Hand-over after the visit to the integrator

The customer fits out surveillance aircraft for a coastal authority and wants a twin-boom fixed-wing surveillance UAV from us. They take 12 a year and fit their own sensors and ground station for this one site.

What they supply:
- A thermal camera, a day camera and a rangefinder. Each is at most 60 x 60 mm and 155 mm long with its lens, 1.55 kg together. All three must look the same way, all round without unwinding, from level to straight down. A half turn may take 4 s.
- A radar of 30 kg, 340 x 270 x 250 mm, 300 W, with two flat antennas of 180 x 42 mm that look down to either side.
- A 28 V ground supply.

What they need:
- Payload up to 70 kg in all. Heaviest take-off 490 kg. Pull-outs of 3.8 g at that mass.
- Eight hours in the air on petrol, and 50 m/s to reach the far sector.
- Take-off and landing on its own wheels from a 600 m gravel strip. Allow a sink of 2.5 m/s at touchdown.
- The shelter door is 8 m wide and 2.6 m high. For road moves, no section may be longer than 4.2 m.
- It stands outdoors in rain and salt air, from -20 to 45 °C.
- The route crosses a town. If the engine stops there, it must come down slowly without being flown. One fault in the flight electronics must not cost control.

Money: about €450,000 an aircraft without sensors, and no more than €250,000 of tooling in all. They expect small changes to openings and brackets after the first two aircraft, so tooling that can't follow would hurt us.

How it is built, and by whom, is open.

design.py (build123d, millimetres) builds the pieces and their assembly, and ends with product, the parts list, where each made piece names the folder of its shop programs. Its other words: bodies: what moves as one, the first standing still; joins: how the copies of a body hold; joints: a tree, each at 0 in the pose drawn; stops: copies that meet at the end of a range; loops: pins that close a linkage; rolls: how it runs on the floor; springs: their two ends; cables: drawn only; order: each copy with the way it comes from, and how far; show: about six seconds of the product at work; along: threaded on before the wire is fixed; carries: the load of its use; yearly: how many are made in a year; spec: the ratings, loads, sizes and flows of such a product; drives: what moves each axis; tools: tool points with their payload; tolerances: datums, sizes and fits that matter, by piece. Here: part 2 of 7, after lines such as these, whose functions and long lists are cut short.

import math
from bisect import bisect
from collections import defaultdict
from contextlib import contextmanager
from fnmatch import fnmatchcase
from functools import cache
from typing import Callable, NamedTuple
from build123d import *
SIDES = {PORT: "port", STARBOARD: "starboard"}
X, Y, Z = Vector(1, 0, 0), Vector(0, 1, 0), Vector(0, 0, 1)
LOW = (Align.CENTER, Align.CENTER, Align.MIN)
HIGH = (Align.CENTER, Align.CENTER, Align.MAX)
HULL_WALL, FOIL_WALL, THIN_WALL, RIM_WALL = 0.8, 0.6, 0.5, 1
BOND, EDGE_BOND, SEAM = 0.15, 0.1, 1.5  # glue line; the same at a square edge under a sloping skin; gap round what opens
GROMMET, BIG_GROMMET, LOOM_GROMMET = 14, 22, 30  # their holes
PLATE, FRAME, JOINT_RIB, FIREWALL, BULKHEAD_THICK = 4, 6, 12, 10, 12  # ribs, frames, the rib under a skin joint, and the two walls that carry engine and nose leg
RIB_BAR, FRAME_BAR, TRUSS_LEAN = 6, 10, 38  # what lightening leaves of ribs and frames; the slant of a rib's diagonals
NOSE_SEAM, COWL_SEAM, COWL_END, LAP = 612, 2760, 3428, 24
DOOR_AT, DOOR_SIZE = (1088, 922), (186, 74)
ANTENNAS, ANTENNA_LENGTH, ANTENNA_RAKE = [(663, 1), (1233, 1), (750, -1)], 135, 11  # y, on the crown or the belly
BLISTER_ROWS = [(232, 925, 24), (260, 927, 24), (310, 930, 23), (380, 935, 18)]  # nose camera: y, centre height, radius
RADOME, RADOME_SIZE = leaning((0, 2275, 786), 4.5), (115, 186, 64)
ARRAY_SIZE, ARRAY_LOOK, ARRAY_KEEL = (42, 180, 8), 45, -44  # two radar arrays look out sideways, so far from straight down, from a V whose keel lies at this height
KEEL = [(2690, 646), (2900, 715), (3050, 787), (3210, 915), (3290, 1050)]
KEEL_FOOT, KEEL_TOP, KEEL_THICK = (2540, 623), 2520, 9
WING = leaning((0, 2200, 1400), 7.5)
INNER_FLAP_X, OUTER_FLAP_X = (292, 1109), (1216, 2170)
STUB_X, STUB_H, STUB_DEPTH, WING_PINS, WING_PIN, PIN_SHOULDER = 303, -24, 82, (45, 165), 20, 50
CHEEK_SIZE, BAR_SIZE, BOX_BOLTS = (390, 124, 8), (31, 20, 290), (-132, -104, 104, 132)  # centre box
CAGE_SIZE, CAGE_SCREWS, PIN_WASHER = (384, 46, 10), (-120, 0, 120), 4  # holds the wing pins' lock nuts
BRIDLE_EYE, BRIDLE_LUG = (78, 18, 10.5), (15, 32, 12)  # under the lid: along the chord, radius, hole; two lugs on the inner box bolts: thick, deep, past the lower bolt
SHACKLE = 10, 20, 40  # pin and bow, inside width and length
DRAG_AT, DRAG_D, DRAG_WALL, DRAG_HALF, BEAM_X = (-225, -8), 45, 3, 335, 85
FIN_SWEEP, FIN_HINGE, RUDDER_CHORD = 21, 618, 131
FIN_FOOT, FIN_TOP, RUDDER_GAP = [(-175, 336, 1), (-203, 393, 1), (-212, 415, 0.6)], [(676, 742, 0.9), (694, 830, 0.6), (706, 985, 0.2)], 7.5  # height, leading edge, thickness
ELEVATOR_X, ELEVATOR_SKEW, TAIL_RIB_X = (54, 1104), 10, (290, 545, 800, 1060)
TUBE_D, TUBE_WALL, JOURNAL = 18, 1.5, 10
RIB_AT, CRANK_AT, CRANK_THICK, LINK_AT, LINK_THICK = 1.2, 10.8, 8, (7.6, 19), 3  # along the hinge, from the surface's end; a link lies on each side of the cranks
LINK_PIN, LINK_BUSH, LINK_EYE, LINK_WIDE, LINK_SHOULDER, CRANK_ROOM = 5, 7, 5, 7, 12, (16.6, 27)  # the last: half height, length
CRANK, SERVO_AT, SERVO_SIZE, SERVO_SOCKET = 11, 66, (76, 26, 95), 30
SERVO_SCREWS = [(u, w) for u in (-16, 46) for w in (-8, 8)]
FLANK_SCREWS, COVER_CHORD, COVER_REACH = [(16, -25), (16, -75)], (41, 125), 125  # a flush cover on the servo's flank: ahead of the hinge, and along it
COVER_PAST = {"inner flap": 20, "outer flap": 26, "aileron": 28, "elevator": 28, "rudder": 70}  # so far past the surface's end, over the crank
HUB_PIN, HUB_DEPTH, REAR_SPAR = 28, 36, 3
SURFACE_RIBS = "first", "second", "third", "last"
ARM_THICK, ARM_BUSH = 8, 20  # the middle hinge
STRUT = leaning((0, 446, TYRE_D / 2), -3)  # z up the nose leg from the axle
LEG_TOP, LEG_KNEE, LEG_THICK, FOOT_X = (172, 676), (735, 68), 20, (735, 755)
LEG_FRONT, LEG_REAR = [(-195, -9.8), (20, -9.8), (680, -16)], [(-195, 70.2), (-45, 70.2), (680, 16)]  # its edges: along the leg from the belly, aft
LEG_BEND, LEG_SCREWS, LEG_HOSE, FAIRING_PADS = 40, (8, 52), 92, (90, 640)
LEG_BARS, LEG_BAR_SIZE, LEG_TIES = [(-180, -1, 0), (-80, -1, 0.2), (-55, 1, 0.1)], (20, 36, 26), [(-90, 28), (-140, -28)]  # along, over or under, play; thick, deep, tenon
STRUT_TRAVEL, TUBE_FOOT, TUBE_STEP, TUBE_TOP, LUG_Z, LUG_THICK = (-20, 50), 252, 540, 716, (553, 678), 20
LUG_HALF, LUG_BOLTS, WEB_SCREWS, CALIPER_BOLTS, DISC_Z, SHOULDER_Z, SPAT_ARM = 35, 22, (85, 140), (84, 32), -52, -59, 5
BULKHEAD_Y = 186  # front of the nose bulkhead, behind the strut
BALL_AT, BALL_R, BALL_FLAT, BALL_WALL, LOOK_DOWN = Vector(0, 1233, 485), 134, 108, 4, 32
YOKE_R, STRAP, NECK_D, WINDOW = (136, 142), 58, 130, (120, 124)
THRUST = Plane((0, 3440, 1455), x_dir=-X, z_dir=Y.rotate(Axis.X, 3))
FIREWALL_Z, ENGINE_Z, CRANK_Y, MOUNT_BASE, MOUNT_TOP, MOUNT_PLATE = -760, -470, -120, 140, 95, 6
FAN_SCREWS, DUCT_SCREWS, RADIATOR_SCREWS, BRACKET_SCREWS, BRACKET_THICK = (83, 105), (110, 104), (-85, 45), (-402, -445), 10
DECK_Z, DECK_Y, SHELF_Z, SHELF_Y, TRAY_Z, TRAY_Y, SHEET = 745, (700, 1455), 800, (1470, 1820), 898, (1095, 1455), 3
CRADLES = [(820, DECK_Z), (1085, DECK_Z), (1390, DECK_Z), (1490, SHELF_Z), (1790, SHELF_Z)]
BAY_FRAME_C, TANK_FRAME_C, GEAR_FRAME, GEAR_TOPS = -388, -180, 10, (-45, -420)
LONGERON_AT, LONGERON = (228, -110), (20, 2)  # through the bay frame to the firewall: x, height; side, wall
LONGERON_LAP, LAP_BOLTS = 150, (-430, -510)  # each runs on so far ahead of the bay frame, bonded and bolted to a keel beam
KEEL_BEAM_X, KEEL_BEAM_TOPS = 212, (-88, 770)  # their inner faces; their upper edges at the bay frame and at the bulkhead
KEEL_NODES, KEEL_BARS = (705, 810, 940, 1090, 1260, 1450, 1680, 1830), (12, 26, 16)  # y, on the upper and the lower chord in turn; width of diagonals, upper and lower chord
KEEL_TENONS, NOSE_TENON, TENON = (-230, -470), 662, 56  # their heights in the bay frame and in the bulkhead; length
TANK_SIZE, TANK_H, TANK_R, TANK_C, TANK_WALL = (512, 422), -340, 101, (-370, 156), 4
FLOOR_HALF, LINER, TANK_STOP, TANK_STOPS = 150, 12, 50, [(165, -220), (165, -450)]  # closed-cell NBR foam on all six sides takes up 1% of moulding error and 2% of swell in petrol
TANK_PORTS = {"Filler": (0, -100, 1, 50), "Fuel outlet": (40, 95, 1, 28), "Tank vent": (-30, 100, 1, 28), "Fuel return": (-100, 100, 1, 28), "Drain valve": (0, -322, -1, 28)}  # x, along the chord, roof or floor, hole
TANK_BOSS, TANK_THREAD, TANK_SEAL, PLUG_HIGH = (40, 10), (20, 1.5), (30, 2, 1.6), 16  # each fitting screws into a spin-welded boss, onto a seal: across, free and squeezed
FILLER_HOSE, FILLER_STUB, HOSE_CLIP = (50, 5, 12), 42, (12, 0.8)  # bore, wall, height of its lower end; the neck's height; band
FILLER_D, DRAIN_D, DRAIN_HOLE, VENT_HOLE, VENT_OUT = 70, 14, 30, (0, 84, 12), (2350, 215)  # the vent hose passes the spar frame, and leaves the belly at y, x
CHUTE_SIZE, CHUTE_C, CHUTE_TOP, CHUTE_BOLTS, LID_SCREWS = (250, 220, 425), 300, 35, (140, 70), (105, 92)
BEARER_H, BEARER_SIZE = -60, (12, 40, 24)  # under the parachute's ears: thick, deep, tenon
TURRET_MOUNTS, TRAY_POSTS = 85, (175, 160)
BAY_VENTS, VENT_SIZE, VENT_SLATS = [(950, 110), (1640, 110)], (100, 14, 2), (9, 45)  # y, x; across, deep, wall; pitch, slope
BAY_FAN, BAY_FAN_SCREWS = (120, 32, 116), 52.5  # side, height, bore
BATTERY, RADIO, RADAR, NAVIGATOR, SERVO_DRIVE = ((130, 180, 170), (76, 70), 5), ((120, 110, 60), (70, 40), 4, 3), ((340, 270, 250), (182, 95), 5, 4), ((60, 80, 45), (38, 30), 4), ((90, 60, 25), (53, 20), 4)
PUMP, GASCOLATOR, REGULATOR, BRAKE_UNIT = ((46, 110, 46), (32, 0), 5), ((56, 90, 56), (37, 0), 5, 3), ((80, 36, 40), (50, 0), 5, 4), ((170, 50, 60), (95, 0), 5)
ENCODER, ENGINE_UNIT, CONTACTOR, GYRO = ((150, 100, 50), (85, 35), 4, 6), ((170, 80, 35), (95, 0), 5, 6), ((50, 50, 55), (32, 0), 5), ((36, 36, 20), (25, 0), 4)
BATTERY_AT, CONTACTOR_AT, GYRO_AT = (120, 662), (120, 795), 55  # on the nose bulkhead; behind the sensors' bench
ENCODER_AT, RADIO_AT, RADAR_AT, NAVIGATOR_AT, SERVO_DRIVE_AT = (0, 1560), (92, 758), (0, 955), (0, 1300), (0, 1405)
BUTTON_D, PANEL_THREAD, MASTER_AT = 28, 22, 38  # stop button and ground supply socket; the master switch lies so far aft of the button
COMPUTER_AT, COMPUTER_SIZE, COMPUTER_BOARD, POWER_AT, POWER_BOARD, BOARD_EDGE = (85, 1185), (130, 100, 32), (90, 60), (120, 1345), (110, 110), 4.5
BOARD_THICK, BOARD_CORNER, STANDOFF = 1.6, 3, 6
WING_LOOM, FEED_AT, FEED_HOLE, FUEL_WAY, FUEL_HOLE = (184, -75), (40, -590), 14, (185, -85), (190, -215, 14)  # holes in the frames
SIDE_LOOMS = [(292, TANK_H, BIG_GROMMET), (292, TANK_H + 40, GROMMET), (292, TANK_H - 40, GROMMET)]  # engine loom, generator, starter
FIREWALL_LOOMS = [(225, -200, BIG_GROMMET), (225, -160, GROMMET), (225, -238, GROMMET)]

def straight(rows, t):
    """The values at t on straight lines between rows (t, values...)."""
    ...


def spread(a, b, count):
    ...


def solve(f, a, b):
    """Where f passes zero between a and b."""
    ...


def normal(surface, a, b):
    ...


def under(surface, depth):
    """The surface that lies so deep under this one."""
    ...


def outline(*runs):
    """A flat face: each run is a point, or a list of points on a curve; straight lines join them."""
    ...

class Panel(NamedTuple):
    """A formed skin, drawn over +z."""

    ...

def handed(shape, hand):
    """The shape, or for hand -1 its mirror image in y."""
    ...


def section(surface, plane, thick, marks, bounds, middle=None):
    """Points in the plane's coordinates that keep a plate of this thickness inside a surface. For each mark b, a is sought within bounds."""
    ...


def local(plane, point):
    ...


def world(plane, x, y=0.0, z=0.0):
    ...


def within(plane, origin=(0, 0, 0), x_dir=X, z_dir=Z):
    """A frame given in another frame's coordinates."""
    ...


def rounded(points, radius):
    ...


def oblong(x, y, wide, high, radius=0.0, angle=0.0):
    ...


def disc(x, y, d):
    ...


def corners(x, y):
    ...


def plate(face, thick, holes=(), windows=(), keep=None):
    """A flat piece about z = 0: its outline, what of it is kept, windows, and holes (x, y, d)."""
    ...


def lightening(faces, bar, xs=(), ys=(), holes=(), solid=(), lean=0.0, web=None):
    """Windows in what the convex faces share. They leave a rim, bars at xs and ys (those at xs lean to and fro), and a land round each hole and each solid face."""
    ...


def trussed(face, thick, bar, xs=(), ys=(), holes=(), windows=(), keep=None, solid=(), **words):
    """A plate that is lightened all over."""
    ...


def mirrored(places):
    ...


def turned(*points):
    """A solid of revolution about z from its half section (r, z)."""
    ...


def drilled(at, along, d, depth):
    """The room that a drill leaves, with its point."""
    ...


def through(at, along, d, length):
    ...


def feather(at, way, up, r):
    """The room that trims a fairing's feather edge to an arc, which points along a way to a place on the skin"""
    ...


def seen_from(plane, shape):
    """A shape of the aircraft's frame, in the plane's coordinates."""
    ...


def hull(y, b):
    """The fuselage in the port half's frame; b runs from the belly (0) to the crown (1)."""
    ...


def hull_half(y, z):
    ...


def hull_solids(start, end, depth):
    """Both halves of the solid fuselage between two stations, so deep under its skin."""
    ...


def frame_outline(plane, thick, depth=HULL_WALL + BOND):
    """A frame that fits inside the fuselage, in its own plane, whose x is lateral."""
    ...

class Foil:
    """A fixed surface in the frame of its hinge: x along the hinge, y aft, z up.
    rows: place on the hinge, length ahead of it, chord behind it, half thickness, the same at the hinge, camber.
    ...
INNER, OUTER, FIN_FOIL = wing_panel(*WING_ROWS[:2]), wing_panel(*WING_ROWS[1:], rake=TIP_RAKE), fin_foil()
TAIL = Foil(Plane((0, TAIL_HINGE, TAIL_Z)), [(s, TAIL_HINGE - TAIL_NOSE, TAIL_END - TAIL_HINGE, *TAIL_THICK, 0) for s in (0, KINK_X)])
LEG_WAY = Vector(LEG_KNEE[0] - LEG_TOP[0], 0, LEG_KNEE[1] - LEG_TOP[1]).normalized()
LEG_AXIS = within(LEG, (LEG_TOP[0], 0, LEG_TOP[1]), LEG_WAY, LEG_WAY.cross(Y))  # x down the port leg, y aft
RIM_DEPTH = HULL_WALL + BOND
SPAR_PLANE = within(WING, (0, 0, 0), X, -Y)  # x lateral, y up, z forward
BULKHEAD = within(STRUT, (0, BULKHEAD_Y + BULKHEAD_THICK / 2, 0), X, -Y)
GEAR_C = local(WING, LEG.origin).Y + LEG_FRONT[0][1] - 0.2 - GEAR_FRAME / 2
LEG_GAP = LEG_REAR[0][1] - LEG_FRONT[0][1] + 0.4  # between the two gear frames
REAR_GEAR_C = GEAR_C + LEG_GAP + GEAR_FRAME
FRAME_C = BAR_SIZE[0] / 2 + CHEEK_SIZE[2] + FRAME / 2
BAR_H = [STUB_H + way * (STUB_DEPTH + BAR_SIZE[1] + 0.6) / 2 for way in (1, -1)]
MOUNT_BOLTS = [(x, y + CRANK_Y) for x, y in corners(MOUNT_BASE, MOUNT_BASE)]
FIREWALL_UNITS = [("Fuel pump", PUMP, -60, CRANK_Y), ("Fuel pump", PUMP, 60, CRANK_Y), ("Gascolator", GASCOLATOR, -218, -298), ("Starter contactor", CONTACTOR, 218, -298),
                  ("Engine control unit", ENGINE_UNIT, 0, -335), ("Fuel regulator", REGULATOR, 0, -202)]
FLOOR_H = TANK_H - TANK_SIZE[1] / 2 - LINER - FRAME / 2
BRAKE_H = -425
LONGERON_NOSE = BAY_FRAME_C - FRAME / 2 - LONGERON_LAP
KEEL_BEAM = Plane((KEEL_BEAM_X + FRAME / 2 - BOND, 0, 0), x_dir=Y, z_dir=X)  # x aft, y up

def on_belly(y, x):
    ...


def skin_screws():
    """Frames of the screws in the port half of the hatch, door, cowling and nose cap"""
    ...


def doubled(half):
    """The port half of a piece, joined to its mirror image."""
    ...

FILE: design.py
def make_array_seat():
    """A V, bonded under the belly."""
    rise = math.tan(math.radians(ARRAY_LOOK))
    with BuildPart() as half:
        with BuildSketch(Plane.XZ):
            add(outline((0, ARRAY_KEEL), (40 / rise, ARRAY_KEEL + 40), (26 / rise, ARRAY_KEEL + 40), (0, ARRAY_KEEL + 14)))
        extrude(amount=ARRAY_SIZE[1] / 2, both=True)
        add(seen_from(RADOME, hull_solids(2040, 2520, -BOND)[0]), mode=Mode.SUBTRACT)
    return doubled(half.part)


def make_radar_antenna():
    with BuildPart() as antenna:
        extrude(oblong(0, 0, *ARRAY_SIZE[:2], 8), ARRAY_SIZE[2])
    return antenna.part


CAMERA, BLISTER_FOOT, BLISTER_END = Plane((0, *BLISTER_ROWS[0][:2]), x_dir=X, z_dir=-Y), 2.5, (0, 32, -100)


def make_blister():
    """It is screwed to both halves of the nose cap"""
    screw = seen_from(CAMERA, skin_frame(skin_screws()["blister"][0], -BLISTER_FOOT).location)
    with BuildPart() as half:
        for y, z, r in BLISTER_ROWS:
            with BuildSketch(Plane((0, z - BLISTER_ROWS[0][1], BLISTER_ROWS[0][0] - y))):
                with BuildLine():
                    hood = CenterArc((0, 6), r, 20, 70)
                    Polyline(hood @ 1, (0, -45), (r + 17, -45), hood @ 0)
                make_face()
        loft()
        add(seen_from(CAMERA, hull_solids(200, 420, -BOND)[0]), mode=Mode.SUBTRACT)
        add(feather(BLISTER_END, -Z, Y, 15), mode=Mode.SUBTRACT)
        with Locations((0, 8, 0)):
            Cylinder(15.1, 2 * 14, mode=Mode.SUBTRACT)
            Cylinder(4, 2 * 72, mode=Mode.SUBTRACT)
        with Locations(screw):
            Cylinder(4.2, 50, align=LOW, mode=Mode.SUBTRACT)
            Cylinder(2.25, 20, mode=Mode.SUBTRACT)
    return doubled(half.part)


def make_nose_camera():
    with BuildPart() as camera:
        Cylinder(15, 14, align=HIGH)
        add(turned((0, 0), [(15, 0), (12, 5), (6, 8), (0, 9)]))
    return camera.part


def make_antenna():
    with BuildPart() as antenna:
        add(turned((0, -14), (3, -14), (3, 0), (7, 0), (7, 4), (4, 9), (0, 9)))
        rod = Z.rotate(Axis.X, ANTENNA_RAKE)
        add(through(Z * 5 + rod * (ANTENNA_LENGTH / 2 - 2), rod, 5, ANTENNA_LENGTH - 4))
    return antenna.part


def make_keel(end):
    """A sacrificial skid under the engine bay. Its front (-1) is bonded to the fuselage, and its rear (1) to the port cowling."""
    belly = [Vector(y, hull(y, 0).Y) + normal(hull, y, 0) * BOND for y in spread(KEEL[-1][0] + 2, KEEL_TOP, 14)]
    return plate(outline([Vector(p.X, p.Y) for p in belly], [KEEL_FOOT, *KEEL]), KEEL_THICK, keep=oblong(COWL_SEAM + end * (400 + SEAM / 2), 1000, 800, 1000))


SERVICE_DEEP = 48
SERVICE = Plane((hull_half(*DOOR_AT) - SERVICE_DEEP, *DOOR_AT), x_dir=Y, z_dir=X)


def make_service_box(hand):
    """Behind the door: the stop button and the master switch to port, the ground supply and earthing sockets to starboard"""
    with BuildPart() as box:
        extrude(oblong(0, 0, 128, 68, 16), 80)
        add(seen_from(SERVICE, hull_solids(DOOR_AT[0] - 130, DOOR_AT[0] + 130, RIM_DEPTH + RIM_WALL + BOND)[0]), mode=Mode.INTERSECT)
        extrude(Pos(0, 0, 3) * oblong(0, 0, 118, 58, 11), 80, mode=Mode.SUBTRACT)
        Hole(PANEL_THREAD / 2 + 0.15)
        with Locations((MASTER_AT, 0)):
            Hole(6.1)
    return handed(box.part, hand)


def vent_frame(at):
    """In the belly, with x aft and z outward."""
    skin = skin_frame(on_belly(*at), 2)
    return Plane(skin.origin, x_dir=Y - skin.z_dir * skin.z_dir.Y, z_dir=skin.z_dir)


def make_vent():
    """Its slats open aft, away from the nose wheel's spray; a rib ties them"""
    (d, deep, wall), (pitch, slope) = VENT_SIZE, VENT_SLATS
    with BuildPart() as vent:
        with Locations((0, 0, 2 - deep / 2)), GridLocations(pitch + wall, 0, 9, 1):
            Box(0.8 * wall, d, 2 * deep, rotation=(0, slope, 0))
        Box(d, 1.5 * wall, 2 * deep)
        with Locations((0, 0, 2)):
            Cylinder(d / 2 - 1, deep, align=HIGH, mode=Mode.INTERSECT)
        add(Pos(0, 0, 2 - deep) * make_ring(d - 2 * BOND, d - 2 * wall, deep))
    return vent.part


def make_bulkhead():
    bolts = [(x, z + LUG_THICK / 2, 9) for x in (LUG_BOLTS, -LUG_BOLTS) for z in LUG_Z]
    bolts += [(x, z, 5) for x, z in unit_screws(BATTERY, BATTERY_AT) + unit_screws(CONTACTOR, CONTACTOR_AT)]
    windows = [oblong(0, 825, 140, 110, 40), *(oblong(side * BATTERY_AT[0], BATTERY_AT[1], 120, 150, 40) for side in SIDES), *keel_mortises([NOSE_TENON], BULKHEAD_THICK)]
    face, keep, column = frame_outline(BULKHEAD, BULKHEAD_THICK), oblong(0, 700, 700, 470), oblong(0, 700, 120, 470)
    rows = BATTERY_AT[1] - BATTERY[1][1] - 14, BATTERY_AT[1] + BATTERY[1][1] + 14, CONTACTOR_AT[1]
    return trussed(face, BULKHEAD_THICK, FRAME_BAR + 2, mirrored([0, BATTERY_AT[0] + BATTERY[1][0]]), rows, bolts, windows, keep, [column], web=20)


def cradle_plane(k):
    return Plane((0, *CRADLES[k]), x_dir=X, z_dir=-Y)


def make_cradle(k):
    face = frame_outline(cradle_plane(k), FRAME, HULL_WALL + EDGE_BOND)
    return trussed(face, FRAME, FRAME_BAR - 2, mirrored((0, 70, 140)), keep=oblong(0, -200 - BOND / 2, 2 * (KEEL_BEAM_X - 2 * BOND), 400))


def wing_frame(c):
    return within(WING, (0, c, 0), X, -Y)


def pairs(holes):
    return [(side * x, y, d) for x, y, d in holes for side in SIDES]


def longeron_windows():
    return [oblong(side * LONGERON_AT[0], LONGERON_AT[1], *[LONGERON[0] + 2 * BOND] * 2) for side in SIDES]


def slot_wide(thick):
    """For a frame's tenon. The beam cuts no slot under 0.75 of the plate; the tenon then lies on one side, and glue fills the other."""
    return max(FRAME + 2 * BOND, 0.75 * thick)


def floor_slot(x, wide, thick=FRAME):
    return oblong(x, FLOOR_H - FRAME / 2 - BOND + slot_wide(thick) / 2, wide + 2 * BOND, slot_wide(thick))


def tank_window():
    """Round the tank's liner, with a notch for its floor."""
    with BuildSketch() as window:
        add(oblong(0, TANK_H, *(size + 2 * LINER for size in TANK_SIZE), TANK_R + LINER))
        add(floor_slot(0, 2 * FLOOR_HALF))
    return window.sketch.face()


def bay_frame_holes():
    return [*pairs([*SIDE_LOOMS, (*WING_LOOM, LOOM_GROMMET)]), (*FEED_AT, FEED_HOLE)]


def tank_stop_lands():
    return [disc(x, h, TANK_STOP - 2 * FRAME_BAR) for x, h in tank_stops()]


def make_bay_frame():
    windows = [*longeron_windows(), *(floor_slot(side * 100, 60) for side in SIDES), *keel_mortises(KEEL_TENONS)]
    xs, ys = mirrored((BEAM_X, KEEL_BEAM.origin.X - 12)), (FLOOR_H, TANK_STOPS[1][1], TANK_H, TANK_STOPS[0][1], LONGERON_AT[1] + 10)
    return trussed(frame_outline(wing_frame(BAY_FRAME_C), FRAME), FRAME, FRAME_BAR, xs, ys, bay_frame_holes(), windows, solid=tank_stop_lands(), web=12)


def tank_frame_holes():
    return [*pairs(SIDE_LOOMS), (*FEED_AT, FEED_HOLE)]


def make_tank_frame():
    face, windows = frame_outline(wing_frame(TANK_FRAME_C), FRAME), [tank_window(), *longeron_windows()]
    return trussed(face, FRAME, FRAME_BAR - 2, mirrored((0, 110, 210)), (-500, -400, -280, -190), tank_frame_holes(), windows, oblong(0, -489, 800, 800))


def make_tank_liner():
    band = oblong(0, TANK_H, *(size + 2 * LINER for size in TANK_SIZE), TANK_R + LINER)
    return plate(band, LINER, windows=[oblong(0, TANK_H, *TANK_SIZE, TANK_R), oblong(0, FLOOR_H, 2 * FLOOR_HALF + 2, 40)])


def drain_hole():
    return *TANK_PORTS["Drain valve"][:2], TANK_BOSS[0] + 2 * LINER


def make_tank_floor():
    """y along the chord. Its tenons space the bay frame from the gear frame."""
    front, back = BAY_FRAME_C + FRAME / 2 + BOND, GEAR_C - GEAR_FRAME / 2 - BOND
    half = [(70, front), (70, front - FRAME), (130, front - FRAME), (130, front), (FLOOR_HALF, front), (FLOOR_HALF, back), (30, back), (30, back + GEAR_FRAME)]
    windows = lightening([oblong(0, (front + back) / 2, 2 * FLOOR_HALF, back - front)], FRAME_BAR, mirrored((30, 90)), spread(front, back, 7)[1:-1], [drain_hole()])
    return plate(outline(*half, *((-x, c) for x, c in half[::-1])), FRAME, [drain_hole()], windows)


def make_tank_pad():
    return plate(oblong(0, sum(TANK_C) / 2, 2 * FLOOR_HALF - 2, TANK_C[1] - TANK_C[0], 5), LINER, [drain_hole()])


def tank_stops():
    return [(side * x, h) for x, h in TANK_STOPS for side in SIDES]


def make_tank_stop():
    return plate(disc(0, 0, TANK_STOP), LINER)


def firewall_c(h, depth=0.0):
    """Where a line along the chord, at this height, lies so deep in the firewall."""
    return solve(lambda c: local(THRUST, world(WING, 0, c, h)).Z - (FIREWALL_Z - FIREWALL + depth), 300, 700)


def longeron_length():
    return round(firewall_c(LONGERON_AT[1], FIREWALL - 2) - LONGERON_NOSE)


def make_box_tube(wide, high, wall, length):
    with BuildPart() as tube:
        with BuildSketch():
            Rectangle(wide, high)
            Rectangle(wide - 2 * wall, high - 2 * wall, mode=Mode.SUBTRACT)
        extrude(amount=length / 2, both=True)
    return tube.part


def lap_holes():
    return [Z * (LONGERON_NOSE + longeron_length() / 2 - c) for c in LAP_BOLTS]


def make_longeron():
    """Its +z end is the front."""
    with BuildPart() as tube:
        add(make_box_tube(LONGERON[0], *LONGERON, longeron_length()))
        for at in lap_holes():
            add(through(at, X, 6.6, 2 * LONGERON[0]), mode=Mode.SUBTRACT)
    return tube.part


def on_keel_beam(plane, y, z):
    p = world(plane, 0, y, z)
    return Vector(p.Y, p.Z)


def keel_mortises(heights, thick=FRAME):
    x = KEEL_BEAM.origin.X - FRAME / 2 - BOND + slot_wide(thick) / 2
    return [oblong(side * x, h, slot_wide(thick), TENON + 2 * BOND) for h in heights for side in SIDES]


def make_keel_beam():
    """Its lower edge is bonded to the belly, and it is tenoned into the frame at each end."""
    inner, x = under(hull, HULL_WALL + EDGE_BOND), KEEL_BEAM.origin.X + FRAME / 2
    belly = [tuple(inner(y, solve(lambda b: inner(y, b).Z - x, 0.01, 0.5)))[:2] for y in spread(630, 1930, 14)]
    back, front = BAY_FRAME_C - FRAME / 2 - BOND, BULKHEAD_Y + BULKHEAD_THICK + BOND
    tenon = lambda face, reach, h, way: [(face + reach * k, h + way * j * TENON / 2) for k, j in ((0, 1), (1, 1), (1, -1), (0, -1))]
    rear = [(LONGERON_NOSE, KEEL_BEAM_TOPS[0]), (back, KEEL_BEAM_TOPS[0]), *(p for h in KEEL_TENONS for p in tenon(back, FRAME, h, 1)), (back, -700)]
    nose = [(front, 450), *tenon(front, -BULKHEAD_THICK, NOSE_TENON, -1), (front, KEEL_BEAM_TOPS[1])]
    edge = [*(on_keel_beam(WING, *p) for p in rear), *(on_keel_beam(STRUT, *p) for p in nose)]
    diagonal, upper, lower = KEEL_BARS
    chords = [(p.X, p.Y - upper + diagonal / 2) for p in (edge[-1], edge[0], edge[1])], [(y, z + lower - diagonal / 2) for y, z in belly]
    nodes = [(y, *straight(chords[k % 2], y)) for k, y in enumerate(KEEL_NODES)]
    windows = []
    top, foot = Vector(nodes[-2]), Vector(nodes[-1])
    last = top + (foot - top) * 0.16, foot, on_keel_beam(WING, back - 18, LONGERON_AT[1] - 40)  # under the longeron's lap
    for bay_nodes in [*zip(nodes, nodes[1:], nodes[2:]), last]:
        with BuildSketch() as window:
            add(outline(*bay_nodes))
            offset(amount=-diagonal / 2)
            fillet(window.vertices(), 10)
        windows.append(window.sketch.face())
    bolts = [(*tuple(on_keel_beam(WING, c, LONGERON_AT[1]))[:2], 6.6) for c in LAP_BOLTS]
    return plate(outline(*edge), FRAME, bolts, windows, keep=outline(belly, (belly[-1][0], 1400), (belly[0][0], 1400)))


def bearer_holes():
    return [((CHUTE_C + way * CHUTE_BOLTS[1], BEARER_H, 0), -Y, 6, 16) for way in WAYS]


def make_chute_bearer():
    """x along the chord, y up. Its tenons space the firewall from the gear frame."""
    thick, deep, tenon = BEARER_SIZE
    front, steps = GEAR_C + GEAR_FRAME / 2 + BOND, [BEARER_H - step for step in (0, (deep - tenon) / 2, (deep + tenon) / 2, deep)]
    ahead = [(front - reach, steps[k]) for k, reach in ((0, 0), (1, 0), (1, GEAR_FRAME), (2, GEAR_FRAME), (2, 0), (3, 0))]
    behind = [(firewall_c(steps[k], depth), steps[k]) for k, depth in ((3, -BOND), (2, -BOND), (2, FIREWALL - 1), (1, FIREWALL - 1), (1, -BOND), (0, -BOND))]
    with BuildPart() as bearer:
        add(plate(outline(*ahead, *behind), thick))
        for hole in bearer_holes():
            add(drilled(*hole), mode=Mode.SUBTRACT)
    return bearer.part


def box_holes(d):
    return [*((side * x, STUB_H, d) for x in WING_PINS for side in SIDES), *((x, h, 9) for x in BOX_BOLTS for h in BAR_H)]


def make_spar_frame():
    """The bridle's lugs and the wing pins' heads pass through it, to bear on the rear cheek."""
    top, foot = BAR_H[0] + BRIDLE_EYE[1], BAR_H[1] - BRIDLE_LUG[2]
    slots = [oblong(x, (top + foot) / 2, BRIDLE_LUG[0] + 2 * BOND, top - foot + 2 * BOND) for x in BOX_BOLTS[1:3]]
    holes = [*(hole for hole in box_holes(WING_PIN + 12) if hole[0] not in BOX_BOLTS[1:3]), *pairs(SIDE_LOOMS), VENT_HOLE]
    face, windows = frame_outline(wing_frame(FRAME_C), FRAME), [tank_window(), *longeron_windows(), *slots]
    return trussed(face, FRAME, FRAME_BAR, mirrored((0, BOX_BOLTS[-1], 210)), (-500, -400, -280, -190, BAR_H[1], BAR_H[0]), holes, windows)


def make_cheek():
    x, h = CHEEK_SIZE[0] / 2, CHEEK_SIZE[1] / 2
    half = [(x, STUB_H - h), (x, STUB_H + 20), (x - 45, STUB_H + h)]
    holes = [*box_holes(WING_PIN), *((x, STUB_H, 5) for x in CAGE_SCREWS)]
    return plate(rounded([*half, *((-a, b) for a, b in half[::-1])], 6), CHEEK_SIZE[2], holes)


def bridle_lug_holes():
    return [((FRAME_C - FRAME / 2, h, 0), X, 8, 27) for h in BAR_H]


def make_bridle_lug():
    """x along the chord, y up. Two box bolts draw it onto the rear cheek."""
    (eye, r, hole), (thick, deep, past), front = BRIDLE_EYE, BRIDLE_LUG, FRAME_C - FRAME / 2
    with BuildPart() as lug:
        with BuildSketch():
            add(outline((front, BAR_H[1] - past), (front + deep, BAR_H[1] - past), (front + deep, BAR_H[0] - r - 14), (eye, BAR_H[0] - r), (eye, BAR_H[0] + r), (front, BAR_H[0] + r)))
            add(disc(eye, BAR_H[0], 2 * r))
            add(disc(eye, BAR_H[0], hole), mode=Mode.SUBTRACT)
        extrude(amount=thick / 2, both=True)
        for bolt in bridle_lug_holes():
            add(drilled(*bolt), mode=Mode.SUBTRACT)
    return lug.part


def make_shackle_bow():
    """About its pin, along z; the bow points along x, and its upper eye is tapped."""
    d, wide, long = SHACKLE
    r, middle = (wide + d) / 2, long + d / 2 - wide / 2
    with BuildPart() as bow:
        with BuildLine(Plane.XZ):
            Line((0, r), (middle, r))
            ThreePointArc((middle, r), (middle + r, 0), (middle, -r))
            Line((middle, -r), (0, -r))
        with BuildSketch(Plane((0, 0, r), z_dir=X)):
            Circle(d / 2 - 0.2)
        sweep()
        with Locations((0, 0, r), (0, 0, -r)):
            Cylinder(d, d)
        Cylinder(d / 2, 4 * r, mode=Mode.SUBTRACT)
        Cylinder(d / 2 + 0.2, 2 * r, align=HIGH, mode=Mode.SUBTRACT)
    return bow.part


def make_shackle_pin():
    d, wide, _ = SHACKLE
    end = wide / 2 + d
    with BuildPart() as pin:
        add(turned((0, -end - 3), (0.8 * d, -end - 3), (0.8 * d, -end), (d / 2, -end), (d / 2, end), (0, end)))
        with Locations((0, 0, -end - 3)):
            Box(1.4 * d, 4, 12, align=HIGH)
    return pin.part


def pin_places():
    return [(side * x, STUB_H) for x in WING_PINS for side in SIDES]


def make_lock_plate():
    """Its pockets take the torque of the wing pins' lock nuts."""
    with BuildSketch() as pockets, Locations(*pin_places()):
        RegularPolygon(NUT[16][0] / 2 + BOND, 6, major_radius=False)
    return plate(oblong(0, STUB_H, *CAGE_SIZE[:2], 8), CAGE_SIZE[2], [(x, STUB_H, 5.5) for x in CAGE_SCREWS], pockets.sketch.faces())


def make_box_bar():
    with BuildPart() as bar:
        Box(BAR_SIZE[2], BAR_SIZE[1], BAR_SIZE[0])
        with Locations(*((x, 0) for x in BOX_BOLTS)):
            Hole(4.5)
    return bar.part


def on_gear_frame(s, w, side):
    """A point so far along a leg and over it."""
    x, h, _ = local(SPAR_PLANE, world(LEG_AXIS, s, 0, w))
    return side * x, h


def leg_ties():
    return [on_gear_frame(s, w, side) for s, w in LEG_TIES for side in SIDES]


def leg_bar_windows():
    thick, _, tenon = LEG_BAR_SIZE
    slope = math.degrees(math.atan2(LEG_WAY.Z, LEG_WAY.X))
    return [oblong(*on_gear_frame(s, way * (LEG_THICK / 2 + play + tenon / 2), side), thick + 1.2, tenon + 0.2, 0, side * slope) for s, way, play in LEG_BARS for side in SIDES]


def make_gear_frame():
    """Open at the top, for the parachute's bridle and for a driver to reach the wing pins."""
    holes = [*((x, h, 9) for x, h in leg_ties()), *pairs([*SIDE_LOOMS, (*FUEL_WAY, BIG_GROMMET)]), *((x, BRAKE_H, 5) for x, _ in corners(*BRAKE_UNIT[1]))]
    thick, deep, tenon = BEARER_SIZE
    windows = [oblong(0, -165, 240, 440, 60), *leg_bar_windows(), *longeron_windows(), floor_slot(0, 60, GEAR_FRAME)]
    for side in SIDES:
        windows += [oblong(side * 232, TANK_H, 70, 290, 30), oblong(side * 160, -335, 40, 150, 19), oblong(side * 150, -470, 70, 50, 24), oblong(side * CHUTE_BOLTS[0], BEARER_H - deep / 2, thick + 2 * BOND, tenon + 2 * BOND)]
    face = frame_outline(wing_frame(GEAR_C), GEAR_FRAME)
    windows += lightening([face, oblong(0, GEAR_TOPS[0] - 105, 800, 210)], FRAME_BAR, mirrored((120, 215)), (-130,), holes, [*windows, *tank_stop_lands()])
    return plate(face, GEAR_FRAME, holes, windows, keep=oblong(0, GEAR_TOPS[0] - 400, 800, 800))


def make_rear_gear_frame():
    windows = [oblong(0, GEAR_TOPS[1], 500, 90, 40), *leg_bar_windows(), *(oblong(side * 205, -510, 70, 50, 24) for side in SIDES)]
    return plate(frame_outline(wing_frame(REAR_GEAR_C), GEAR_FRAME), GEAR_FRAME, [(x, h, 9) for x, h in leg_ties()], windows, keep=oblong(0, GEAR_TOPS[1] - 400, 800, 800))


def make_leg_bar(tapped):
    """x aft, y away from the leg's face. It is tenoned into both gear frames."""
    thick, deep, tenon = LEG_BAR_SIZE
    front, back = LEG_FRONT[0][1] - 0.2, LEG_FRONT[0][1] - 0.2 + LEG_GAP
    ends = front - GEAR_FRAME + 0.3, back + GEAR_FRAME - 0.3
    with BuildPart() as bar:
        add(plate(outline((ends[0], 0), (ends[1], 0), (ends[1], tenon), (back, tenon), (back, deep), (front, deep), (front, tenon), (ends[0], tenon)), thick))
        for c in LEG_SCREWS * tapped:
            add(drilled((c, 0, 0), Y, 10, 26), mode=Mode.SUBTRACT)
    return bar.part


def make_root_beam():
    front, back = BAY_FRAME_C + FRAME / 2 + BOND, -BAR_SIZE[0] / 2 - CHEEK_SIZE[2] - BOND
    notch = oblong(back, STUB_H, 2 * CAGE_SIZE[2], CAGE_SIZE[1] + 2 * BOND)
    return trussed(oblong((front + back) / 2, -18, back - front, 136), FRAME, FRAME_BAR, (-325, DRAG_AT[0], -125), (), [(*DRAG_AT, DRAG_D + 0.2)], [notch], lean=TRUSS_LEAN)


def make_tube(d, wall, length):
    with BuildPart() as tube:
        Cylinder(d / 2, length)
        Hole(d / 2 - wall)
    return tube.part


def make_tank():
    with BuildPart() as tank:
        for inset, mode in ((0, Mode.ADD), (TANK_WALL, Mode.SUBTRACT)):
            add(tank_body(inset), mode=mode)
        for at, along, d in tank_ports():
            add(through(at, along, d, 30), mode=Mode.SUBTRACT)
    return tank.part


def tank_body(inset):
    with BuildPart() as body:
        extrude(oblong(0, 0, TANK_SIZE[0] - 2 * inset, TANK_SIZE[1] - 2 * inset, TANK_R - inset), (TANK_C[1] - TANK_C[0]) / 2 - inset, both=True)
        fillet(body.edges().group_by(Axis.Z)[0] + body.edges().group_by(Axis.Z)[-1], 25 - inset)
    return body.part


TANK = within(wing_frame(sum(TANK_C) / 2), (0, TANK_H, 0))


def port_frame(name):
    """On the tank's roof or floor, with z outward."""
    x, c, way, _ = TANK_PORTS[name]
    return within(WING, (x, c, TANK_H + way * TANK_SIZE[1] / 2), X, Z * way)


def to_skin(name):
    """From a port on the centre line to the outside of the fuselage."""
    end = TANK_PORTS[name][2] > 0
    return solve(lambda z: (lambda p: p.Z - hull(p.Y, end).Y)(world(port_frame(name), 0, 0, z)), 0, 400)


def tank_ports():
    return [(local(TANK, port_frame(name).origin), Y * way, d) for name, (_, _, way, d) in TANK_PORTS.items()]


def make_tank_boss():
    (d, high), spigot, bore = TANK_BOSS, TANK_PORTS["Tank vent"][3] / 2 - 0.1, TANK_THREAD[0] / 2
    return turned((bore, -TANK_WALL), (spigot, -TANK_WALL), (spigot, 0), (d / 2, 0), (d / 2, high), (bore, high))


PLUG_SEAT = TANK_BOSS[1] + TANK_SEAL[2]


def make_tank_plug(high):
    """Its hexagon squeezes the seal onto the boss."""
    with BuildPart() as plug:
        with BuildSketch(Plane.XY.offset(PLUG_SEAT)):
            RegularPolygon(TANK_SEAL[0] / 2 + 1, 6, major_radius=False, rotation=30)
        extrude(amount=high)
        with Locations((0, 0, PLUG_SEAT)):
            Cylinder(TANK_THREAD[0] / 2, PLUG_SEAT + 2, align=HIGH)
    return plug.part


def make_filler_neck():
    r = FILLER_HOSE[0] / 2
    return turned((r - 4, -TANK_WALL), (r - 0.1, -TANK_WALL), (r - 0.1, 0), (r + 10, 0), (r + 10, 6), (r, 6), (r, FILLER_STUB - 2), (r - 1, FILLER_STUB), (r - 4, FILLER_STUB))


def filler_top():
    return round(to_skin("Filler")) - 1


def hose_clips():
    """Their heights over the tank: on the neck, and on the filler's tail."""
    return FILLER_HOSE[2] + 6, filler_top() - 62


def make_filler_hose():
    """It is 0.5 tight on its tails. Its hump lets the tank swell and move under the crown."""
    r, wall, low, high = FILLER_HOSE[0] / 2, FILLER_HOSE[1], FILLER_HOSE[2], filler_top() - 44
    flank = lambda a: [(a, low), (a, low + 55), [(a, low + 55), (a + 9, low + 75), (a, low + 95)], (a, high)]
    return turned(*flank(r - 0.25), *(run[::-1] if isinstance(run, list) else run for run in flank(r + wall)[::-1]))


def make_hose_clip():
    (wide, thick), r = HOSE_CLIP, FILLER_HOSE[0] / 2 + FILLER_HOSE[1] - 0.6
    with BuildPart() as clip:
        add(make_ring(2 * (r + thick), 2 * r, wide))
        with Locations((r + 0.4, 0, 0)):
            Box(9, 22, wide, align=(Align.MIN, Align.CENTER, Align.MIN))
    return clip.part


def make_filler():
    """Its cup is sealed into the crown, so that a spill runs off outside; the cap is tight"""
    top, r = filler_top(), FILLER_HOSE[0] / 2
    tail = [(0, top - 30), (r - 2, top - 30), (r - 2, top - 76), (r - 1, top - 76), (r, top - 74), (r, top - 42), (28, top - 42)]
    with BuildPart() as filler:
        add(turned(*tail, (28, top - 22), (FILLER_D / 2, top - 14), (FILLER_D / 2, top), (29, top), (29, top - 2), (28, top - 2), (28, top), (0, top)))
        with Locations((0, 0, top)):
            Box(10, 36, 4, mode=Mode.SUBTRACT)
    return filler.part


def make_fuel_outlet():
    """Its dip tube and strainer end 3 over the tank's floor."""
    reach = TANK_SIZE[1] - TANK_WALL - 3
    with BuildPart() as outlet:
        add(make_tank_plug(PLUG_HIGH))
        add(turned((0, 0), (6, 0), (6, 14 - reach), (9, 12 - reach), (9, -reach), (0, -reach)))
    return outlet.part


def make_drain_valve():
    """At the tank's lowest point as it stands; its stem ends flush in the belly, with room all round."""
    with BuildPart() as valve:
        add(make_tank_plug(PLUG_HIGH / 2))
        Cylinder(DRAIN_D / 2, round(to_skin("Drain valve")), align=LOW)
    return valve.part


def make_parachute():
    """z = 0 is its top. It lifts out through its own exit."""
    with BuildPart() as canister:
        extrude(oblong(0, 0, *CHUTE_SIZE[:2], 12), -CHUTE_SIZE[2])
        extrude(Pos(0, 0, BEARER_H - CHUTE_TOP) * oblong(0, 0, *(2 * half + 18 for half in CHUTE_BOLTS), 9), 6)
        with Locations(*corners(*CHUTE_BOLTS)):
            Hole(3.3)
        with Locations(*corners(*LID_SCREWS)):
            Hole(2, 10)
    return canister.part


def bracket_bolts():
    return [(side * BRACKET_X, y) for side in SIDES for y in BRACKET_SCREWS]

def firewall_holes():
    """A bolt or a grommet fills each."""
    units = [(x + dx, y, 5.5) for _, unit, x, y in FIREWALL_UNITS for dx, _ in corners(*unit[1])]
    return [*((x, y, 10.5) for x, y in MOUNT_BOLTS), *((x, y, 6.6) for x, y in bracket_bolts()), *units, *pairs([*FIREWALL_LOOMS, FUEL_HOLE])]


def make_firewall():
    """A grid whose main bars cross at the engine's bolts; the fire sheet closes it."""
    thick, deep, tenon = BEARER_SIZE
    skew, mortises = math.radians(THRUST.z_dir.get_angle(WING.y_dir)), []
    for x, h, wide, high in ((*LONGERON_AT, LONGERON[0], LONGERON[0]), (CHUTE_BOLTS[0], BEARER_H - deep / 2, thick, tenon)):
        y = local(THRUST, world(WING, 0, firewall_c(h, FIREWALL / 2), h)).Y
        mortises += [oblong(side * x, y, wide + 2 * BOND, (high + FIREWALL * math.sin(skew)) / math.cos(skew) + BOND) for side in SIDES]
    face, washers = frame_outline(THRUST.offset(FIREWALL_Z - FIREWALL / 2), FIREWALL), [disc(x, y, 16) for x, y in MOUNT_BOLTS]
    rows = sorted({y for _, _, x, y in FIREWALL_UNITS if abs(x) < MOUNT_BASE} | {y for _, y in MOUNT_BOLTS})
    return trussed(face, FIREWALL, RIB_BAR + 1, mirrored([MOUNT_BASE, BRACKET_X]), rows, firewall_holes(), mortises, solid=washers, web=20)


def make_fire_sheet():
    return plate(frame_outline(THRUST.offset(FIREWALL_Z + 0.25), 0.5, HULL_WALL + 1), 0.5, firewall_holes())


CLINCH_HOLE = {4: 5.4, 5: 6.4, 6: 8.7}


def unit_screws(unit, at):
    return [(side * at[0] + dx, at[1] + dy) for side in (SIDES if at[0] else [1]) for dx, dy in corners(*unit[1])]


def deck_nuts():
    """Each shelf's clinch nuts: thread and places."""
    tray_y = sum(TRAY_Y) / 2
    cases = [(side * COMPUTER_AT[0] + dx, COMPUTER_AT[1] + dy) for side in SIDES for dx, dy in case_screws()]
    return {
        "Deck": [(5, unit_screws(RADAR, RADAR_AT) + [(x, tray_y + y) for x, y in corners(*TRAY_POSTS)]),
                 (4, unit_screws(RADIO, RADIO_AT) + [(x, BALL_AT.Y + y) for x, y in corners(TURRET_MOUNTS, TURRET_MOUNTS)])],
        "Shelf": [(4, unit_screws(ENCODER, ENCODER_AT))],
        "Tray": [(4, cases + unit_screws(NAVIGATOR, NAVIGATOR_AT) + unit_screws(SERVO_DRIVE, SERVO_DRIVE_AT))],
    }


def shelf_plate(name, span, half, holes=(), windows=()):
    nuts = [(x, y, CLINCH_HOLE[d]) for d, places in deck_nuts()[name] for x, y in places]
    return plate(oblong(0, sum(span) / 2, 2 * half, span[1] - span[0], 15), SHEET, [*nuts, *holes], windows)


def make_deck():
    windows = [oblong(0, RADAR_AT[1], 330, 230, 40), *(oblong(side * x, y, *size, 20) for x, y, size in ((RADIO_AT[0], RADIO_AT[1], (110, 84)), (146, 1250, (84, 230))) for side in SIDES)]
    return shelf_plate("Deck", DECK_Y, 205, [(0, BALL_AT.Y, NECK_D + 14), (0, ANTENNAS[2][0], BIG_GROMMET)], [*windows, oblong(0, 1355, 170, 40, 19), oblong(0, 1422, 300, 34, 16)])


def make_shelf():
    return shelf_plate("Shelf", SHELF_Y, 205, windows=[oblong(0, 1700, 374, 150, 30), *(oblong(x, ENCODER_AT[1], wide, 104, 20) for x, wide in ((-144, 86), (0, 140), (144, 86)))])


def make_tray():
    posts = [(x, sum(TRAY_Y) / 2 + y, 5.5) for x, y in corners(*TRAY_POSTS)]
    boards = [(side * POWER_AT[0] + x, POWER_AT[1] + y, 3) for side in SIDES for x, y in board_screws(POWER_BOARD)]
    windows = [oblong(side * x, y, wide, 140, 20) for (x, y), wide in ((COMPUTER_AT, 92), (POWER_AT, 80)) for side in SIDES]
    return shelf_plate("Tray", TRAY_Y, 190, [*posts, *boards, (0, BALL_AT.Y, BIG_GROMMET)], windows)


def make_unit(unit):
    """A bought box on a foot plate, with its sockets on top."""
    size, pitch, d, *more = unit
    rows, columns = {2: ((-1, 1), (0,)), 3: ((-1, 0, 1), (0,)), 4: ((-1, 1), (-1, 1)), 6: ((-1, 0, 1), (-1, 1))}[more[0] if more else 2]
    with BuildPart() as box:
        Box(*size, align=LOW)
        fillet(box.edges().filter_by(Axis.Y).group_by(Axis.Z)[-1], min(size) / 6)
        extrude(oblong(0, 0, 2 * pitch[0] + 14, max(2 * pitch[1] + 14, 24), 6), 3)
        with Locations(*corners(*pitch)):
            Hole(d / 2 + 0.25)
        with Locations(*((x * size[0] / 4, y * size[1] / 4, size[2]) for x in columns for y in rows)):
            Cylinder(8, 10, align=LOW)
    return box.part


def fan_screws():
    return corners(BAY_FAN_SCREWS, BAY_FAN_SCREWS)


def make_radar():
    """Air passes up between its fins."""
    with BuildPart() as radar:
        add(make_unit(RADAR))
        with BuildSketch():
            with GridLocations(13, 0, 9, 1):
                Rectangle(10, BAY_FAN[2])
            Circle(BAY_FAN[2] / 2, mode=Mode.INTERSECT)
        extrude(amount=RADAR[0][2], mode=Mode.SUBTRACT)
        with Locations(*((x, y, RADAR[0][2]) for x, y in fan_screws())):
            Cylinder(2, 10, align=HIGH, mode=Mode.SUBTRACT)
    return radar.part


def make_bay_fan():
    """Its wheel is drawn as one with its frame"""
    side, high, bore = BAY_FAN
    with BuildPart() as fan:
        extrude(oblong(0, 0, side, side, 6), high)
        Hole(bore / 2)
        Cylinder(22, high, align=LOW)
        with Locations((0, 0, high / 2)), PolarLocations(bore / 4 + 9.5, 7):
            Box(bore / 2 - 18, 26, 1.5, rotation=(40, 0, 0))
        with Locations(*fan_screws()):
            Hole(2.25)
    return fan.part


def case_screws():
    return corners(COMPUTER_SIZE[0] / 2 - 7, COMPUTER_SIZE[1] / 2 - 7)


def board_screws(size):
    return corners(size[0] / 2 - BOARD_EDGE, size[1] / 2 - BOARD_EDGE)


CASE_FLOOR, CASE_SOCKETS, CASE_PLUGS = 5, [(x, 21) for x in (-36, -12, 12, 36)], [(x, 24) for x in (-30, -10, 10, 30)]


def case_pocket():
    x, y = COMPUTER_SIZE[0] / 2 - 3, COMPUTER_SIZE[1] / 2 - 3
    return rounded([(i * a, j * b) for i, j in ((1, 1), (-1, 1), (-1, -1), (1, -1)) for a, b in ((x, y - 15), (x - 15, y))[::i * j]], 7)


def make_computer_case():
    with BuildPart() as case:
        Box(*COMPUTER_SIZE, align=LOW)
        extrude(Pos(0, 0, CASE_FLOOR) * case_pocket(), COMPUTER_SIZE[2], mode=Mode.SUBTRACT)
        with Locations(*case_screws()):
            Hole(2.25)
        with Locations(*board_screws(COMPUTER_BOARD)):
            Hole(1.5)
        for x, z in CASE_SOCKETS:
            add(through((x, COMPUTER_SIZE[1] / 2, z), Y, 12.2, 10), mode=Mode.SUBTRACT)
    return case.part


def make_computer_lid():
    return plate(oblong(0, 0, *COMPUTER_SIZE[:2], 2), 2, [(x, y, 4.5) for x, y in case_screws()])


def make_board(size):
    with BuildPart() as board:
        extrude(oblong(0, 0, *size, BOARD_CORNER), BOARD_THICK)
        with Locations(*board_screws(size)):
            Hole(1.6)
    return board.part


def make_socket():
    """A panel socket with an M12 thread."""
    return turned((0, -10), (6, -10), (6, 0), (9, 0), (9, 4), (7, 4), (7, 16), (5, 16), (5, 6), (0, 6))


def make_master_switch():
    return turned((0, -30), (11, -30), (11, 0), (6, 0), (6, 11), (2, 11), (3, 26), (2, 28), (0, 28))


def make_stop_switch():
    """Its guard collar reaches the skin."""
    r, top = BUTTON_D / 2, SERVICE_DEEP - 3.5
    return turned((0, -30), (9, -30), (9, -12), (PANEL_THREAD / 2, -12), (PANEL_THREAD / 2, 0), (r, 0), (r, top), (r - 2, top), (r - 2, top - 3), (r - 2.5, top - 3), (r - 2.5, top), (0, top))


def make_ground_socket():
    return turned((0, -30), (9, -30), (9, -12), (PANEL_THREAD / 2, -12), (PANEL_THREAD / 2, 0), (17, 0), (17, 30), (11, 30), (11, 4), (4, 4), (4, 26), (0, 26))


# ---------------------------------------------------------------- control surfaces


class Surface(NamedTuple):
    """Between its hinges on a foil. Each end: place of the hub, how far the skin stands back, its skew, whether its rib has a tail."""

    foil: Foil
    ends: tuple
    driven: int
    throw: tuple
    spar: float


TIP_S = OUTER.rows[1][0]
INNER_SKEW, OUTER_SKEW = (math.degrees(math.asin(f.chord.X)) for f in (INNER, OUTER))
MID_S = OUTER.station(OUTER_FLAP_X[1])
RIB_END = RIB_AT + PLATE
SURFACES = {
    "inner flap": Surface(INNER, ((INNER.station(INNER_FLAP_X[0]), 0, 0, True), (INNER.station(INNER_FLAP_X[1]), 2.5, INNER_SKEW, False)), 0, (0, 35), 36),
    "outer flap": Surface(OUTER, ((OUTER.station(OUTER_FLAP_X[0]), 2.5, OUTER_SKEW, False), (MID_S, 0, 0, True)), 0, (0, 35), 36),
    "aileron": Surface(OUTER, ((MID_S + 2 * RIB_END + BOND, 0, 0, True), (TIP_S - RIB_END, 0, 0, True)), 1, (-20, 20), 36),
    "elevator": Surface(TAIL, ((ELEVATOR_X[0], 0, 0, True), (ELEVATOR_X[1], 4, -ELEVATOR_SKEW, False)), 0, (-35, 25), 26),
    "rudder": Surface(FIN_FOIL, ((FIN_FOIL.rows[0][0] + RUDDER_GAP - 8, 8, FIN_SWEEP, False), (FIN_FOIL.rows[2][0] - RUDDER_GAP + 3, 3, FIN_SWEEP, False)), 0, (-25, 25), 26),
}
WAYS = (-1, 1)


def beyond(s, skew, way):
    """All that lies past the line through s on the hinge, skewed so many degrees."""
    slope = math.tan(math.radians(skew))
    return outline((s - 900 * slope, -900), (s + 400 * slope, 400), (s + way * 900, 400), (s + way * 900, -900))


def arm_station(name):
    return sum(end[0] for end in SURFACES[name].ends) / 2


def surface_panel(name):
    foil, ends = SURFACES[name][:2]
    edges = [s - way * back for (s, back, _, _), way in zip(ends, WAYS)]
    cuts = tuple(beyond(s, end[2], way) for s, end, way in zip(edges, ends, WAYS) if end[2])
    span = tuple(s + way * 70 * bool(end[2]) for s, end, way in zip(edges, ends, WAYS))
    trailing = [(s, foil.tail(s)) for s in (span[0] - 40, span[1] + 40)]
    cuts += (outline(*trailing, *((s, y + 50) for s, y in trailing[::-1])),)
    cuts += (oblong(arm_station(name), -0.45 * foil.radius(arm_station(name)) - 25, ARM_THICK + 8, 50, 5.5),)  # for the middle hinge
    marks = [span[0] - 20, edges[0] + 80, edges[1] - 30, span[1] + 20]
    return Panel(foil.moving, sorted(marks + [0] * (foil is FIN_FOIL)), THIN_WALL, span, cuts, ruled=True)


def surface_rib_plane(name, k):
    """The first and the last close the ends, the others stand evenly between; in the foil's coordinates, with x aft."""
    ends = SURFACES[name].ends
    end, between = divmod(k, len(SURFACE_RIBS) - 1)
    s, skew = (spread(ends[0][0], ends[1][0], len(SURFACE_RIBS))[k], 0) if between else (ends[end][0] - WAYS[end] * (ends[end][1] + 4.5), ends[end][2])
    return Plane((s, 0, 0), x_dir=Y.rotate(Axis.Z, -skew), z_dir=X.rotate(Axis.Z, -skew))


def make_surface_rib(name, k):
    plane = surface_rib_plane(name, k)
    half = [p for p in section(under(SURFACES[name].foil.moving, THIN_WALL + BOND), plane, PLATE, spread(0.02, 0.98, 25), (plane.origin.X - 120, plane.origin.X + 120)) if p.Y > 1.5 or p.X < 0]
    slant = abs(plane.z_dir.X)
    long = (TUBE_D + PLATE * math.sqrt(1 - slant**2)) / slant + 0.25
    hole = oblong(0, 0, long, TUBE_D + 0.2, TUBE_D / 2) if slant < 1 else disc(0, 0, TUBE_D + 0.2)
    face = outline([Vector(p.X, -p.Y) for p in half[::-1]] + half)
    return trussed(face, PLATE, RIB_BAR - 1, (0, 60), windows=[hole]) if 0 < k < len(SURFACE_RIBS) - 1 else plate(face, PLATE, windows=[hole])


def tube_length(name):
    return SURFACES[name].ends[1][0] - SURFACES[name].ends[0][0] - 2


def make_torque_tube(name):
    """Its driven end is +z."""
    with BuildPart() as tube:
        add(make_tube(TUBE_D, TUBE_WALL, tube_length(name)))
        add(through((0, 0, tube_length(name) / 2 + 1 - HUB_PIN), X, 4, 30), mode=Mode.SUBTRACT)
    return tube.part


def make_hub(driven):
    spigot, journal, end = TUBE_D / 2 - TUBE_WALL - 0.04, JOURNAL / 2 - 0.02, CRANK_AT + CRANK_THICK if driven else RIB_END - 0.4
    with BuildPart() as hub:
        add(turned((0, -HUB_DEPTH), (spigot - 0.5, -HUB_DEPTH), (spigot, 0.5 - HUB_DEPTH), (spigot, -1), (TUBE_D / 2, -1), (TUBE_D / 2, 0), (journal, 0), (journal, end - 0.5), (journal - 0.5, end), (0, end)))
        for z in (-HUB_PIN, CRANK_AT + CRANK_THICK / 2) * driven:
            add(through((0, 0, z), X, 4, 30), mode=Mode.SUBTRACT)
    return hub.part


def lever(length, first, second):
    """Two round ends with straight flanks, along x."""
    lean = (first - second) / length
    a, b = (Vector(x + r * lean, r * math.sqrt(1 - lean**2)) for x, r in ((0, first), (length, second)))
    with BuildSketch() as sketch:
        with BuildLine():
            Line(a, b)
            ThreePointArc(b, (length + second, 0), (b.X, -b.Y))
            Line((b.X, -b.Y), (a.X, -a.Y))
            ThreePointArc((a.X, -a.Y), (-first, 0), a)
        make_face()
    return sketch.sketch.face()


def make_crank():
    with BuildPart() as crank:
        add(plate(lever(CRANK, 8, LINK_EYE), CRANK_THICK, [(0, 0, JOURNAL), (CRANK, 0, LINK_BUSH)]))
        add(through((0, 0, 0), Y, 4, 30), mode=Mode.SUBTRACT)
    return crank.part


def make_link(tapped):
    """A plain and a tapped one straddle the cranks, so that their screws are in double shear."""
    with BuildSketch() as link:
        add(oblong(SERVO_AT / 2, 0, SERVO_AT, LINK_WIDE))
        with Locations((0, 0), (SERVO_AT, 0)):
            Circle(LINK_EYE)
    return plate(link.sketch.face(), LINK_THICK, [(x, 0, 4 if tapped else LINK_PIN) for x in (0, SERVO_AT)])


def make_link_screw():
    """Origin at the shoulder's end. A spanner reaches its head through the servo's opening."""
    with BuildPart() as screw:
        Cylinder(2, 4, align=HIGH)
        Cylinder(LINK_PIN / 2 - 0.015, LINK_SHOULDER, align=LOW)
        with BuildSketch(Plane.XY.offset(LINK_SHOULDER)):
            RegularPolygon(3.5, 6, major_radius=False)
        extrude(amount=2.5)
    return screw.part


def make_servo_case():
    """Origin on its shaft; its face bears on a rib at z = RIB_AT."""
    with BuildPart() as case:
        with Locations((SERVO_SIZE[0] / 2 - 22, 0, RIB_AT)):
            Box(*SERVO_SIZE, align=HIGH)
        fillet(case.edges().filter_by(Axis.Z), 3)
        with Locations((SERVO_SOCKET, 0, RIB_AT - SERVO_SIZE[2])):
            Cylinder(8, 10, align=HIGH)
        with Locations(*((u, w, RIB_AT) for u, w in SERVO_SCREWS)):
            Hole(2, 10)
        with Locations((0, 0, RIB_AT)):
            Hole(JOURNAL / 2 + 0.02, 22)
        with Locations(*(Plane((u, way * SERVO_SIZE[1] / 2, z), z_dir=Y * way) for u, z in FLANK_SCREWS for way in WAYS)):
            Hole(2, 10)
    return case.part


def make_servo_shaft():
    r, end = JOURNAL / 2 - 0.02, CRANK_AT + CRANK_THICK
    with BuildPart() as shaft:
        add(turned((0, RIB_AT - 21.9), (r, RIB_AT - 21.9), (r, end - 0.5), (r - 0.5, end), (0, end)))
        add(through((0, 0, CRANK_AT + CRANK_THICK / 2), X, 4, 30), mode=Mode.SUBTRACT)
    return shaft.part


def along_drive(name, z):
    """The place on the hinge that lies so far out from the surface's driven end."""
    _, ends, driven = SURFACES[name][:3]
    return ends[driven][0] + WAYS[driven] * z


def cover_face(name, gap=0.0):
    """The opening for a servo, in its foil's plan"""
    ends = [along_drive(name, z) for z in (-COVER_REACH, COVER_PAST[name])]
    return oblong(sum(ends) / 2, -sum(COVER_CHORD) / 2, abs(ends[1] - ends[0]) - 2 * gap, COVER_CHORD[1] - COVER_CHORD[0] - 2 * gap, 11 - gap)


def cover_screws(name):
    return [(along_drive(name, z), -SERVO_AT - u) for u, z in FLANK_SCREWS]


COVER_POST = SERVO_SIZE[1] / 2 + 4
